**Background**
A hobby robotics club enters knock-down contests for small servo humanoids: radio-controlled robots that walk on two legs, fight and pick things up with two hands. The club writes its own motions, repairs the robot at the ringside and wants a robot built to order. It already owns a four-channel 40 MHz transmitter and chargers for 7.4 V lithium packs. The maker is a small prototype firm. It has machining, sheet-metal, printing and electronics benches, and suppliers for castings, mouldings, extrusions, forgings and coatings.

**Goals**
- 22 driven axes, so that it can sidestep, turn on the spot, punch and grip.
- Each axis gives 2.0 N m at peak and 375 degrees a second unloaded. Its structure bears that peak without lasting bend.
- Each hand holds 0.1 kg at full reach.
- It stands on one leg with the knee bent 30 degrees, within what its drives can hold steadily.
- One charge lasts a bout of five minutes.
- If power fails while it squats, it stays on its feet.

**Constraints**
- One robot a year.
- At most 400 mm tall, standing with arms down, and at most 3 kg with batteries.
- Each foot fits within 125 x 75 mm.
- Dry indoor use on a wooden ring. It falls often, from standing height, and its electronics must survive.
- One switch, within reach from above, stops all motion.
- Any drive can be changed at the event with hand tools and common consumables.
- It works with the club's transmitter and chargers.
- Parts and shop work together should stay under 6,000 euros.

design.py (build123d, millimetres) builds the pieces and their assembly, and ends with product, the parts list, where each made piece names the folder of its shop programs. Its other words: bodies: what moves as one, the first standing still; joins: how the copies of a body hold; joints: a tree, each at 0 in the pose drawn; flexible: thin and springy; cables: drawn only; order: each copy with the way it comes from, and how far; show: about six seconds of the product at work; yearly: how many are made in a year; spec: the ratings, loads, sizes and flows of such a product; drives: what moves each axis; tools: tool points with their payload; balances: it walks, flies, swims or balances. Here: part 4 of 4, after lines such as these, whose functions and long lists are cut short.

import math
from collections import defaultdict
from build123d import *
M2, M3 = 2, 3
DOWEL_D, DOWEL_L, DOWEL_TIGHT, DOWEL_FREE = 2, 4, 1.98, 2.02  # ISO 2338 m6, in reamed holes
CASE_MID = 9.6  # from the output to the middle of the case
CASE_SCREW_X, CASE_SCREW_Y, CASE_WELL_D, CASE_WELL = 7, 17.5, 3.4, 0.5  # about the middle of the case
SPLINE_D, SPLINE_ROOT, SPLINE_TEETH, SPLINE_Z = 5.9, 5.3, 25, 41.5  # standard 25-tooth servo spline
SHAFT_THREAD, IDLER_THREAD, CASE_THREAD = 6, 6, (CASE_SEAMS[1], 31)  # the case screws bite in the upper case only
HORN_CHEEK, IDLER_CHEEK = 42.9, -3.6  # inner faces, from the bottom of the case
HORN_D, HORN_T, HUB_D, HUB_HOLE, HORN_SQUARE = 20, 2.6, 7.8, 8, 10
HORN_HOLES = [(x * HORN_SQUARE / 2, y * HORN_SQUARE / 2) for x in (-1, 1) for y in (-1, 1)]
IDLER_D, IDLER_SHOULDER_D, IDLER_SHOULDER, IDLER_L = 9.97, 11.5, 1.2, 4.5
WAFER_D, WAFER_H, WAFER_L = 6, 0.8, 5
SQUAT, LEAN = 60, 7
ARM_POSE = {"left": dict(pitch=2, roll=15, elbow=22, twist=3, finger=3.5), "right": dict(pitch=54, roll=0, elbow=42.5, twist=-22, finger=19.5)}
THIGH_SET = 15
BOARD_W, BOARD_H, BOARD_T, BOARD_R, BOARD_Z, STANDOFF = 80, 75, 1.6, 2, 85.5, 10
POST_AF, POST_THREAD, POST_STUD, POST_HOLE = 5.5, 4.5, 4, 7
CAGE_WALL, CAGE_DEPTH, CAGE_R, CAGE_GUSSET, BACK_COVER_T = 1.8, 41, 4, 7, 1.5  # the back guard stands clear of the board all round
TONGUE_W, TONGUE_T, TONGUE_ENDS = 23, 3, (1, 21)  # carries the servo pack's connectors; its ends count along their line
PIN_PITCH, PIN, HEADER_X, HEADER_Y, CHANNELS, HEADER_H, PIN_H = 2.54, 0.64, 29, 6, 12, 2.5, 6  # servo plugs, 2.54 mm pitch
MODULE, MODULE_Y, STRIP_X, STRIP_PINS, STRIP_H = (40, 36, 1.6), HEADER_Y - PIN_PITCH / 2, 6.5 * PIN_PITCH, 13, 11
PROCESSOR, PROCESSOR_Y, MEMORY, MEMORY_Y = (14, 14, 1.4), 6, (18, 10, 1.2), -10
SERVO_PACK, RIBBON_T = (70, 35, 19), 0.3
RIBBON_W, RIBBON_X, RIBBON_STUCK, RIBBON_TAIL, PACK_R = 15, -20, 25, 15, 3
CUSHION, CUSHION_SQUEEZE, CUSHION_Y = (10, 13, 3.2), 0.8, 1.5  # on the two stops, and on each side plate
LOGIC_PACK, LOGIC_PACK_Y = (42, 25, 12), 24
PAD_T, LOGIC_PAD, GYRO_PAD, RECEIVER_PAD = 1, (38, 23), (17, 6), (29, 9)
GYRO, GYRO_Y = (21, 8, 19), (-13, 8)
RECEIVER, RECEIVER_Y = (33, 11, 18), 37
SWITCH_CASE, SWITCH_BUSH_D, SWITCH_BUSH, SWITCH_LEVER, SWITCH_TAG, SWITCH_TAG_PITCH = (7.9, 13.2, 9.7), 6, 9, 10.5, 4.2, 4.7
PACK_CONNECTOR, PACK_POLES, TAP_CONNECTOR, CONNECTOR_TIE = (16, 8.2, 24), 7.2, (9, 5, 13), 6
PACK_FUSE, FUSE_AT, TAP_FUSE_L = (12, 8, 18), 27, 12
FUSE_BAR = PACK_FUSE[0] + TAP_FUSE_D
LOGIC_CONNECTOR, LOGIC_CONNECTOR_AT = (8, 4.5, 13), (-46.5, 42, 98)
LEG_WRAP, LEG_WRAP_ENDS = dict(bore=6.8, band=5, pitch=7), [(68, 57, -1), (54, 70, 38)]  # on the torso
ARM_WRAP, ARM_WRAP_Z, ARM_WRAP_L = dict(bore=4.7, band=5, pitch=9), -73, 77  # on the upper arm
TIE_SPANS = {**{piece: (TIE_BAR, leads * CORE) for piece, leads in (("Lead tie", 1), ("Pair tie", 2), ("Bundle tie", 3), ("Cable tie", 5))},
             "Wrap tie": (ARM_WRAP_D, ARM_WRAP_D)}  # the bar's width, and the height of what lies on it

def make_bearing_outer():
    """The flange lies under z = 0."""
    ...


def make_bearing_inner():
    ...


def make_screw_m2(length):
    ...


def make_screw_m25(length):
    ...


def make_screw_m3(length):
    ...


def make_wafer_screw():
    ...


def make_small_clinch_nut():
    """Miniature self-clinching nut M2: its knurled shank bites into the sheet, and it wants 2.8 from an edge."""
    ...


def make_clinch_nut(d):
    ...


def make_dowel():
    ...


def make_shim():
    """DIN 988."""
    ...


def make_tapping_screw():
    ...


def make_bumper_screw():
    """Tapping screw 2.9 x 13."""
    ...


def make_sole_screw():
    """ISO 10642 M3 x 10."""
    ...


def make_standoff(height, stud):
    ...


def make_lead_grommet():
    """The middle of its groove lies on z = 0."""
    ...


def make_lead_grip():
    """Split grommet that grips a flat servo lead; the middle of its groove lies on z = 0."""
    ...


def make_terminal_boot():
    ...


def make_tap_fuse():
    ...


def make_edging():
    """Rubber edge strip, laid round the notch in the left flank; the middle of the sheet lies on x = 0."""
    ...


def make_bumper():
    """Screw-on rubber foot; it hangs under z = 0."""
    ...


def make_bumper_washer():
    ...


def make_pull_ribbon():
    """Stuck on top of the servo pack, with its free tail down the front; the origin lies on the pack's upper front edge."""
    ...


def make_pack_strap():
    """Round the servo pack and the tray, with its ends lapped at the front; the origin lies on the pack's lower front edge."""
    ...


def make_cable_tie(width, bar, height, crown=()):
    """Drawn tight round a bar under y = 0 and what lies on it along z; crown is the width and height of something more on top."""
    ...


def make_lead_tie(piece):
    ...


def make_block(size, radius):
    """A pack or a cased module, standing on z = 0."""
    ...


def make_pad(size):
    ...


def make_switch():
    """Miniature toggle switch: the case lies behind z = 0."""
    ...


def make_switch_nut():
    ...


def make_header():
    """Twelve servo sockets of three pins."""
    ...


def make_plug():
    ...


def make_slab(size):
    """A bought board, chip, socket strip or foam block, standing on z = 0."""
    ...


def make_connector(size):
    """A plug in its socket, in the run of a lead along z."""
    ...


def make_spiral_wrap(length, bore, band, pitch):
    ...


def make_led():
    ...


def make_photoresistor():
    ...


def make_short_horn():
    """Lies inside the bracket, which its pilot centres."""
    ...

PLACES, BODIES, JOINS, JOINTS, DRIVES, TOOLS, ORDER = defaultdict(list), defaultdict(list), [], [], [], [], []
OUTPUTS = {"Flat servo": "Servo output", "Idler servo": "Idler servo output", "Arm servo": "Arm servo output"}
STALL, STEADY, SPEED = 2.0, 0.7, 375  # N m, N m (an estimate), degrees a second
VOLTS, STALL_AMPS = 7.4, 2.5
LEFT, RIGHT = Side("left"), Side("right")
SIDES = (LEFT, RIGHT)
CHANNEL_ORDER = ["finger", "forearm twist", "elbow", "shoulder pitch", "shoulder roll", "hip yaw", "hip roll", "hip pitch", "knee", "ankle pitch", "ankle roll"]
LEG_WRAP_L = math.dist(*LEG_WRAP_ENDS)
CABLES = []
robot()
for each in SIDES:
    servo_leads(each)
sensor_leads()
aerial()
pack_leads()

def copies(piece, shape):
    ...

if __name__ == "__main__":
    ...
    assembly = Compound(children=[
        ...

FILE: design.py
        *copies("Short horn", make_short_horn()),  # Short horn
        *copies("Spacer shim", make_shim()),  # Spacer shim
        *copies("Thigh dowel", make_dowel()),  # Thigh dowel
        *copies("Sole screw", make_sole_screw()),  # Sole screw
        *copies("Tapping screw", make_tapping_screw()),  # Tapping screw
        *copies("Bumper screw", make_bumper_screw()),  # Bumper screw
        *copies("Board post", make_standoff(STANDOFF, POST_STUD)),  # Board post
        *copies("Back bumper", make_bumper()),  # Back bumper
        *copies("Back bumper washer", make_bumper_washer()),  # Back bumper washer
        *copies("Lead grommet", make_lead_grommet()),  # Lead grommet
        *copies("Lead grip", make_lead_grip()),  # Lead grip
        *copies("Notch edging", make_edging()),  # Notch edging
        *copies("Cable tie", make_lead_tie("Cable tie")),  # Cable tie
        *copies("Bundle tie", make_lead_tie("Bundle tie")),  # Bundle tie
        *copies("Wrap tie", make_lead_tie("Wrap tie")),  # Wrap tie
        *copies("Pair tie", make_lead_tie("Pair tie")),  # Pair tie
        *copies("Lead tie", make_lead_tie("Lead tie")),  # Lead tie
        *copies("Connector tie", make_cable_tie(PACK_CONNECTOR[0], TONGUE_T, PACK_CONNECTOR[1], TAP_CONNECTOR[:2])),  # Connector tie
        *copies("Fuse tie", make_cable_tie(FUSE_BAR, CAGE_WALL, PACK_FUSE[1])),  # Fuse tie
        *copies("Photoresistor", make_photoresistor()),  # Photoresistor
        *copies("Switch nut", make_switch_nut()),  # Switch nut
        *copies("Bearing outer ring", make_bearing_outer()),  # Bearing outer ring
        *copies("Bearing inner ring", make_bearing_inner()),  # Bearing inner ring
        *copies("Screw M2x4", make_screw_m2(4)),  # Screw M2x4
        *copies("Screw M2x5", make_screw_m2(5)),  # Screw M2x5
        *copies("Screw M2x6", make_screw_m2(6)),  # Screw M2x6
        *copies("Screw M2x8", make_screw_m2(8)),  # Screw M2x8
        *copies("Screw M2x30", make_screw_m2(30)),  # Screw M2x30
        *copies("Screw M2.5x4", make_screw_m25(4)),  # Screw M2.5x4
        *copies("Screw M2.5x5", make_screw_m25(5)),  # Screw M2.5x5
        *copies("Screw M3x5", make_screw_m3(5)),  # Screw M3x5
        *copies("Screw M3x8", make_screw_m3(8)),  # Screw M3x8
        *copies("Screw M3x10", make_screw_m3(10)),  # Screw M3x10
        *copies("Wafer screw", make_wafer_screw()),  # Wafer screw
        *copies("Clinch nut M2", make_small_clinch_nut()),  # Clinch nut M2
        *copies("Clinch nut M2.5", make_clinch_nut(2.5)),  # Clinch nut M2.5
        *copies("Clinch nut M3", make_clinch_nut(M3)),  # Clinch nut M3
        *copies("Servo pack", make_block(SERVO_PACK, PACK_R)),  # Servo pack
        *copies("Logic pack", make_block(LOGIC_PACK, 2)),  # Logic pack
        *copies("Gyro", make_block(GYRO, 0.5)),  # Gyro
        *copies("Receiver", make_block(RECEIVER, 0.5)),  # Receiver
        *copies("Pull ribbon", make_pull_ribbon()),  # Pull ribbon
        *copies("Pack strap", make_pack_strap()),  # Pack strap
        *copies("Pack cushion", make_slab(CUSHION)),  # Pack cushion
        *copies("Logic pack pad", make_pad(LOGIC_PAD)),  # Logic pack pad
        *copies("Gyro pad", make_pad(GYRO_PAD)),  # Gyro pad
        *copies("Receiver pad", make_pad(RECEIVER_PAD)),  # Receiver pad
        *copies("Toggle switch", make_switch()),  # Toggle switch
        *copies("Servo header", make_header()),  # Servo header
        *copies("Servo plug", make_plug()),  # Servo plug
        *copies("Processor board", make_slab(MODULE)),  # Processor board
        *copies("Processor socket", make_slab((2 * PIN_PITCH, STRIP_PINS * PIN_PITCH, STRIP_H))),  # Processor socket
        *copies("Processor", make_slab(PROCESSOR)),  # Processor
        *copies("Processor memory", make_slab(MEMORY)),  # Processor memory
        *copies("Pack connector", make_connector(PACK_CONNECTOR)),  # Pack connector
        *copies("Tap connector", make_connector(TAP_CONNECTOR)),  # Tap connector
        *copies("Pack fuse", make_connector(PACK_FUSE)),  # Pack fuse
        *copies("Tap fuse", make_tap_fuse()),  # Tap fuse
        *copies("Terminal boot", make_terminal_boot()),  # Terminal boot
        *copies("Logic connector", make_connector(LOGIC_CONNECTOR)),  # Logic connector
        *copies("Leg wrap", make_spiral_wrap(LEG_WRAP_L, **LEG_WRAP)),  # Leg wrap
        *copies("Arm wrap", make_spiral_wrap(ARM_WRAP_L, **ARM_WRAP)),  # Arm wrap
        *copies("Head lamp", make_led()),  # Head lamp
    ])

SHEET = "aluminium 5052-H32"
SERVO = "digital robot servo 41 x 20 x 38, metal gears, 180 deg, 2.0 N m, 7.4 V 2.5 A, with position read-back"
FLAT_SERVO = f"{SERVO}, flat bottom case"
IDLER_SERVO = f"{SERVO}, shafted bottom case with an idler 10 x 4.5, tapped M3"
ARM_SERVO = f"{IDLER_SERVO}, far lug trimmed off"
BUMPER = "rubber foot 15 x 10, screw hole M3, 5 kg"
IDLER_TAPPED = {"male": False, "d": M3, "pitch": 0.5, "from": [0, 0, -IDLER_L], "to": [0, 0, IDLER_THREAD - IDLER_L]}
MODULE_NAME = "processor board with external RAM, 3.3 V 0.3 W, on two socket strips 2 x 13"
BEARING = "flanged ball bearing F6700ZZ 10 x 15 x 4"


def made(name, material, finish, **more):
    return {name: {"folder": name.lower().replace(" ", "_"), "material": material, "finish": finish, **more}}


def thread(d, pitch, start, end, male=False):
    return {"male": male, "d": d, "pitch": pitch, "from": list(start), "to": list(end)}


def bought(name, material, finish, grams, threads=()):
    return {"bought": name, "material": material, "finish": finish, "grams": grams, **({"threads": list(threads)} if threads else {})}


def standoff(height, stud, material, grams):
    return bought(f"{material} board spacer M3, {height} high, with a stud of {stud}", material, material, grams,
                  [thread(M3, 0.5, (0, 0, 0), (0, 0, -stud), male=True), thread(M3, 0.5, (0, 0, height), (0, 0, height - POST_THREAD))])


# The ranges are the controller's. Out of the squat, other limbs must make way before a joint has all of its range.
HANDS_UP = {f"{side.name} shoulder roll": 90 for side in SIDES}
STRAIGHT = {side.body(joint): angle for side in SIDES for joint, angle in (("knee", -2 * SQUAT), ("hip pitch", -SQUAT - LEAN - THIGH_SET), ("ankle pitch", -SQUAT))}
for entry in JOINTS:
    name, joint = entry["name"].split(" ", 1)
    other, pose = "right" if name == "left" else "left", ARM_POSE[name]
    if joint in ("hip pitch", "ankle pitch"):
        entry["after"] = {**HANDS_UP, f"{name} knee": -2 * SQUAT}
    elif joint == "hip roll":
        entry["after"] = {**HANDS_UP, **STRAIGHT, f"{other} hip roll": 30}
    elif joint == "hip yaw":
        entry["after"] = {**HANDS_UP, **STRAIGHT, f"{other} hip roll": 15, f"{other} hip yaw": -45}
    elif joint in ("knee", "elbow", "forearm twist"):
        entry["after"] = HANDS_UP
    elif joint == "shoulder roll":
        entry["after"] = {f"{name} elbow": -pose["elbow"]}
    elif joint == "shoulder pitch":
        entry["after"] = {f"{name} elbow": -pose["elbow"], f"{name} shoulder roll": 15 - pose["roll"]}


def stance(left, right, sway=0, swing=(0, 0), turn=(0, 0)):
    """Leg joints with the soles level: each shin leans by left or right; sway carries the body to the right, and swing a foot forward."""
    moves = {}
    for side, bend, step, yaw in zip(SIDES, (left, right), swing, turn):
        rise = bend - SQUAT
        angles = {"hip yaw": yaw, "hip roll": side.sign * sway, "hip pitch": rise + step, "knee": 2 * rise, "ankle pitch": rise - step, "ankle roll": -side.sign * sway}
        moves.update({side.body(joint): angle for joint, angle in angles.items()})
    return moves


def arms(**angles):
    return {f"{side} {joint}": angle for side, row in angles.items() for joint, angle in zip(("shoulder pitch", "shoulder roll", "elbow", "forearm twist", "finger"), row)}


ON_RIGHT = {**stance(15, 15, sway=9), **arms(left=(10, 10, 0, 0, 0), right=(-45, 55, -20, 20, -15))}
ON_LEFT = {**stance(15, 15, sway=-9), **arms(left=(10, 40, 0, 0, 0), right=(-45, 25, -20, 20, -15))}

FROM_SHEET = [
    "Top plate", "Side plate left", "Side plate right", "Pelvis plate", "Chest plate", "Battery tray", "Shoulder guard",
    "Hip yoke", "Cross frame A", "Cross frame B", "Cross link", "Inner thigh plate", "Outer thigh plate", "Thigh web",
    "Knee mount", "Inner shin plate left", "Inner shin plate right", "Outer shin plate left", "Outer shin plate right", "Shin bar", "Foot bracket",
    "Shoulder bracket left", "Shoulder bracket right", "Shoulder cheek", "Upper arm frame", "Elbow bracket left", "Elbow bracket right", "Forearm plate A",
    "Forearm plate B", "Fixed finger", "Moving finger left", "Moving finger right", "Horn cap", "Lug nut plate", "Yoke spine", "Knee brace",
    "Shin brace", "Lead guide",
]

product = {
    "name": "Servo biped with pincer hands",
    "yearly": 1,
    "balances": True,
    "pieces": {
        **{name: entry for piece in FROM_SHEET for name, entry in made(piece, SHEET, "aluminium").items()},
        **made("Horn nut plate", SHEET, "black anodised aluminium"),
        **made("Horn nut ring", SHEET, "black anodised aluminium"),
        **made("Stub axle", "aluminium 6061-T6", "black anodised aluminium", set=True),
        **made("Bearing cap", "aluminium 6061-T6", "black anodised aluminium"),
        **made("Bearing spacer", "acetal (POM)", "black plastic"),
        **made("Friction spacer", "cork", "#26211e plastic"),
        **made("Sole left", "ABS", "white plastic"),
        **made("Sole right", "ABS", "white plastic"),
        **made("Chest cover", "PP", "translucent white plastic"),
        **made("Back guard", "PA12", "black plastic"),
        **made("Back cover", "PP", "black plastic"),
        **made("Head shell", "PA12", "white plastic"),
        **made("Neck", "PA12", "white plastic"),
        **made("Visor", "resin", "#55f0d2 plastic"),
        **made("Base board", "FR4", "green plastic"),
        "Idler servo": bought(IDLER_SERVO, "pa6, glass-filled", "black plastic", 56, [IDLER_TAPPED]),
        "Flat servo": bought(FLAT_SERVO, "pa6, glass-filled", "black plastic", 56),
        "Arm servo": bought(ARM_SERVO, "pa6, glass-filled", "black plastic", 55.5,
                            [IDLER_TAPPED, *[thread(M2, 0.4, *[(x, -CASE_MID - CASE_SCREW_Y, z) for z in CASE_THREAD]) for x in (-CASE_SCREW_X, CASE_SCREW_X)]]),
        **{OUTPUTS[case]: bought(name, "steel", "steel", 1.2, [thread(M3, 0.5, (0, 0, SPLINE_Z), (0, 0, SPLINE_Z - SHAFT_THREAD))])
           for case, name in (("Flat servo", FLAT_SERVO), ("Idler servo", IDLER_SERVO), ("Arm servo", ARM_SERVO))},
        "Horn": bought("aluminium disc servo horn 20 with a long hub, 25 teeth, four holes 2.4 on a 10 square", "aluminium", "#2f8fd0 anodised aluminium", 2.5),
        "Short horn": bought("aluminium disc servo horn 20, 25 teeth, four M2 on a 10 square", "aluminium", "aluminium", 2.2,
                             [thread(M2, 0.4, (x, y, HORN_CHEEK), (x, y, HORN_CHEEK - HORN_T)) for x, y in HORN_HOLES]),
        "Bearing outer ring": bought(BEARING, "bearing steel", "steel", 1.4),
        "Bearing inner ring": bought(BEARING, "bearing steel", "steel", 0.7),
        **{f"Screw M{d}x{length}": {"bought": f"ISO7045 M{d}x{length}"} for d, length in ((2, 4), (2, 5), (2, 6), (2, 8), (2.5, 4), (2.5, 5), (3, 5), (3, 8), (3, 10))},
        "Screw M2x30": bought("long pan head screw M2 x 30, cross recess", "steel", "zinc steel", 0.8, [thread(M2, 0.4, (0, 0, 0), (0, 0, -30), male=True)]),
        "Thigh dowel": {"bought": f"ISO2338 {DOWEL_D}x{DOWEL_L}"},
        "Spacer shim": bought("shim ring 8 x 14 x 0.1, steel, DIN 988", "steel", "steel", 0.08),
        "Clinch nut M2": bought("miniature self-clinching nut M2, hole 3.6, shank 0.8", "stainless steel", "steel", 0.17, [thread(M2, 0.4, (0, 0, -0.8), (0, 0, 1.6))]),
        **{f"Clinch nut M{d}": {"bought": f"CLINCH M{d}"} for d in (2.5, 3)},
        "Wafer screw": bought("ultra-low head screw M3 x 5, head 6 x 0.8", "steel", "blackened steel", 0.4, [thread(M3, 0.5, (0, 0, 0), (0, 0, -WAFER_L), male=True)]),
        "Sole screw": {"bought": "ISO10642 M3x10"},
        "Tapping screw": {"bought": "TAPPING 2.2x6.5"},
        "Bumper screw": {"bought": "TAPPING 2.9x13"},
        "Board post": standoff(STANDOFF, POST_STUD, "aluminium", 0.7),
        "Lead grommet": bought("open rubber cable grommet, hole 16, bore 12, groove 1.5", "rubber", "black rubber", 1.38),
        "Lead grip": bought("split rubber strain-relief grommet for a flat lead 3.9 x 1.3, hole 9, groove 1.2", "rubber", "black rubber", 0.45),
        "Terminal boot": bought("insulating boot for a 14 AWG solder joint, 8 x 5", "silicone", "black rubber", 0.15),
        "Notch edging": bought("self-adhesive rubber edge strip for sheet 1.2, cut to 50", "rubber", "black rubber", 0.3),
        "Back bumper": bought(BUMPER, "rubber", "black rubber", 1.53),
        "Back bumper washer": bought(BUMPER, "zinc steel", "zinc steel", 0.37),
        **{tie: {**bought("cable tie 2.5 x 100, nylon, 80 N, with its tail cut off", "pa66", "black plastic", grams), "flexible": True}
           for tie, grams in {**dict.fromkeys(TIE_SPANS, 0.15), "Connector tie": 0.25, "Fuse tie": 0.25}.items()},
        "Servo pack": bought("lithium polymer pack 2S 7.4 V 2200 mAh 50C, 110 A, with XT60 and three-core balance lead", "lithium polymer", "#8b93a0 plastic", 118),
        "Logic pack": bought("lithium polymer pack 2S 7.4 V 360 mAh, with protection board and three-core lead", "lithium polymer", "#8b93a0 plastic", 22),
        "Pull ribbon": {**bought("self-adhesive woven pull ribbon 15 x 0.3, cut to 40", "nylon", "#c9ccd2 plastic", 0.1), "flexible": True},
        "Pack strap": {**bought("low-profile hook-and-loop battery strap 16 x 0.8, 130 long, 150 N", "nylon", "#8b93a0 plastic", 1), "flexible": True},
        "Pack cushion": bought("self-adhesive firm foam pad 10 x 13 x 3.2", "foam", "#4a4d52 plastic", 0.06),
        "Logic pack pad": bought("self-adhesive low-profile hook-and-loop pad 38 x 23", "nylon", "black plastic", 0.5),
        "Gyro": bought("single-axis rate gyro module 3.3 V, analogue output", "ABS", "black plastic", 6),
        "Gyro pad": bought("double-sided foam tape 17 x 6", "foam", "black plastic", 0.1),
        "Receiver": bought("radio control receiver 40 MHz, 4 channels, 3.3 V, with a short loaded aerial", "ABS", "black plastic", 11),
        "Receiver pad": bought("double-sided foam tape 29 x 9", "foam", "black plastic", 0.1),
        "Toggle switch": bought("miniature lever switch, one pole, 3 A 30 V", "brass", "nickel plated", 4, [thread(SWITCH_BUSH_D, 0.75, (0, 0, 0.5), (0, 0, SWITCH_BUSH), male=True)]),
        "Switch nut": bought("panel nut M6 x 0.75, 8 across flats", "brass", "nickel plated", 0.4, [thread(SWITCH_BUSH_D, 0.75, (0, 0, 0), (0, 0, 2))]),
        "Servo header": bought("pin header 3 x 12, 2.54 mm pitch, 3 A a pin", "pbt", "black plastic", 2.5),
        "Servo plug": bought("servo plug, 3 poles with plus in the middle, 2.54 mm pitch, 3 A", "pbt", "black plastic", 0.4),
        "Processor board": bought(MODULE_NAME, "FR4", "green plastic", 5),
        "Processor socket": bought(MODULE_NAME, "pbt", "black plastic", 2),
        "Processor": bought(MODULE_NAME, "epoxy", "black plastic", 0.6),
        "Processor memory": bought(MODULE_NAME, "epoxy", "black plastic", 0.4),
        "Pack connector": bought("keyed in-line battery plug and socket XT60, 2 poles, 30 A steady, 60 A peak", "nylon", "black plastic", 7),
        "Tap connector": bought("keyed in-line balance plug and socket, 3 poles, 2.5 mm pitch", "nylon", "white plastic", 0.8),
        "Pack fuse": bought("sealed in-line holder with a plug-in micro cartridge fuse 60 A 32 V, breaks 1000 A", "nylon", "black plastic", 4),
        "Tap fuse": bought("in-line resettable fuse 0.5 A 16 V in a sleeve", "polyolefin", "black plastic", 0.3),
        "Logic connector": bought("keyed in-line plug and socket, 3 poles, 2 mm pitch, 2 A", "nylon", "white plastic", 0.5),
        "Leg wrap": {**bought("spiral cable wrap 6 mm, opened round its bundle", "HDPE", "black plastic", 0.5), "flexible": True},
        "Arm wrap": {**bought("spiral cable wrap 6 mm, opened round its bundle", "HDPE", "black plastic", 0.5), "flexible": True},
        "Head lamp": {"bought": "LED 5", "finish": "#55f0d2 plastic"},
        "Photoresistor": bought("photoresistor 5 mm, 10 kohm at 10 lux", "ceramic", "#c9b9a0 plastic", 0.2),
    },
    "bodies": dict(BODIES),
    "joins": JOINS,
    "joints": JOINTS,
    "drives": DRIVES,
    "tools": TOOLS,
    # Servo supply: 7.4 V from the 2200 mAh 50C pack (110 A), through 14 AWG and an XT60 (30 A steady, 60 A peak); 19 A at rated torque, 55 A with all 22 stalled.
    #   Behind the XT60 a 60 A fuse lies in the plus lead, and a 0.5 A fuse in the cell tap. Connectors, fuses and tails are tied to the back guard,
    #   and the tails' solder joints lie inside it, under boots.
    #   On the board it parts into a left and a right rail of 11 servos (27.5 A stalled), each with a plug-in 30 A blade fuse and a MOSFET.
    #   The stop switch behind the head lies in both gates' line, and cuts all 22 servos; so does the processor's enable.
    #   Each servo holds its own driver and potentiometer; its three-core lead (pulse and read-back, plus, minus) ends on a 3 A plug of a side header,
    #   behind a resettable 2.6 A fuse.
    # Logic rail: 7.4 V 0.13 A from the 360 mAh pack, through its own keyed connector, a 0.5 A fuse and a MOSFET, to the 3.3 V regulator with its 0.1 F capacitor.
    #   The lever switch on the right flank moves that MOSFET's gate.
    #   On the top header: serial link, receiver (supply and four channels), two gyros, head lamp and both switches. No pack plugs in there.
    #   Both cells of each pack reach the processor's inputs through dividers. The accelerometer is on the board.
    "cables": CABLES,
    # Screws into metal take medium thread lock; those of the covers and the soles go in dry and are drawn up lightly.
    "order": ORDER,
    "show": [
        {"light": True, "seconds": 0.2},
        {"move": {**stance(15, 15), **arms(left=(25, 20, 10, 0, 0), right=(5, 20, -10, 20, -15))}, "seconds": 1.0},
        {"move": ON_RIGHT, "seconds": 0.5},
        {"move": {**stance(38, 15, sway=9, swing=(16, 0), turn=(15, 0)), **arms(left=(-25, 10, 0, 0, 0), right=(-30, 70, -35, 20, -15))}, "seconds": 0.5},
        {"move": ON_RIGHT, "seconds": 0.4},
        {"move": ON_LEFT, "seconds": 0.6},
        {"move": {**stance(15, 38, sway=-9, swing=(0, 16), turn=(0, 15)), **arms(left=(25, 55, -15, 0, 0), right=(-80, 25, -20, 20, -15))}, "seconds": 0.5},
        {"move": ON_LEFT, "seconds": 0.4},
        {"move": {**stance(20, 20), **arms(left=(60, 65, 0, 70, 70), right=(8, 80, -20, 95, 55))}, "seconds": 0.8},
        {"move": {**stance(30, 30), **arms(left=(65, -5, 10, 0, -3.5), right=(13, 10, -10, 25, -19.5))}, "seconds": 0.7},
        {"move": {**stance(45, 45), **arms(left=(20, 12, 0, 0, 0), right=(5, 5, 0, 0, 0))}, "seconds": 0.5},
        {"move": {**stance(SQUAT, SQUAT), **arms(left=(0, 0, 0, 0, 0), right=(0, 0, 0, 0, 0))}, "seconds": 0.5}],
    "spec": {"grams": 2140, "volts": VOLTS, "loads": [{"joint": LEFT.body(joint), "newton_metres": STALL} for joint in CHANNEL_ORDER]},
}
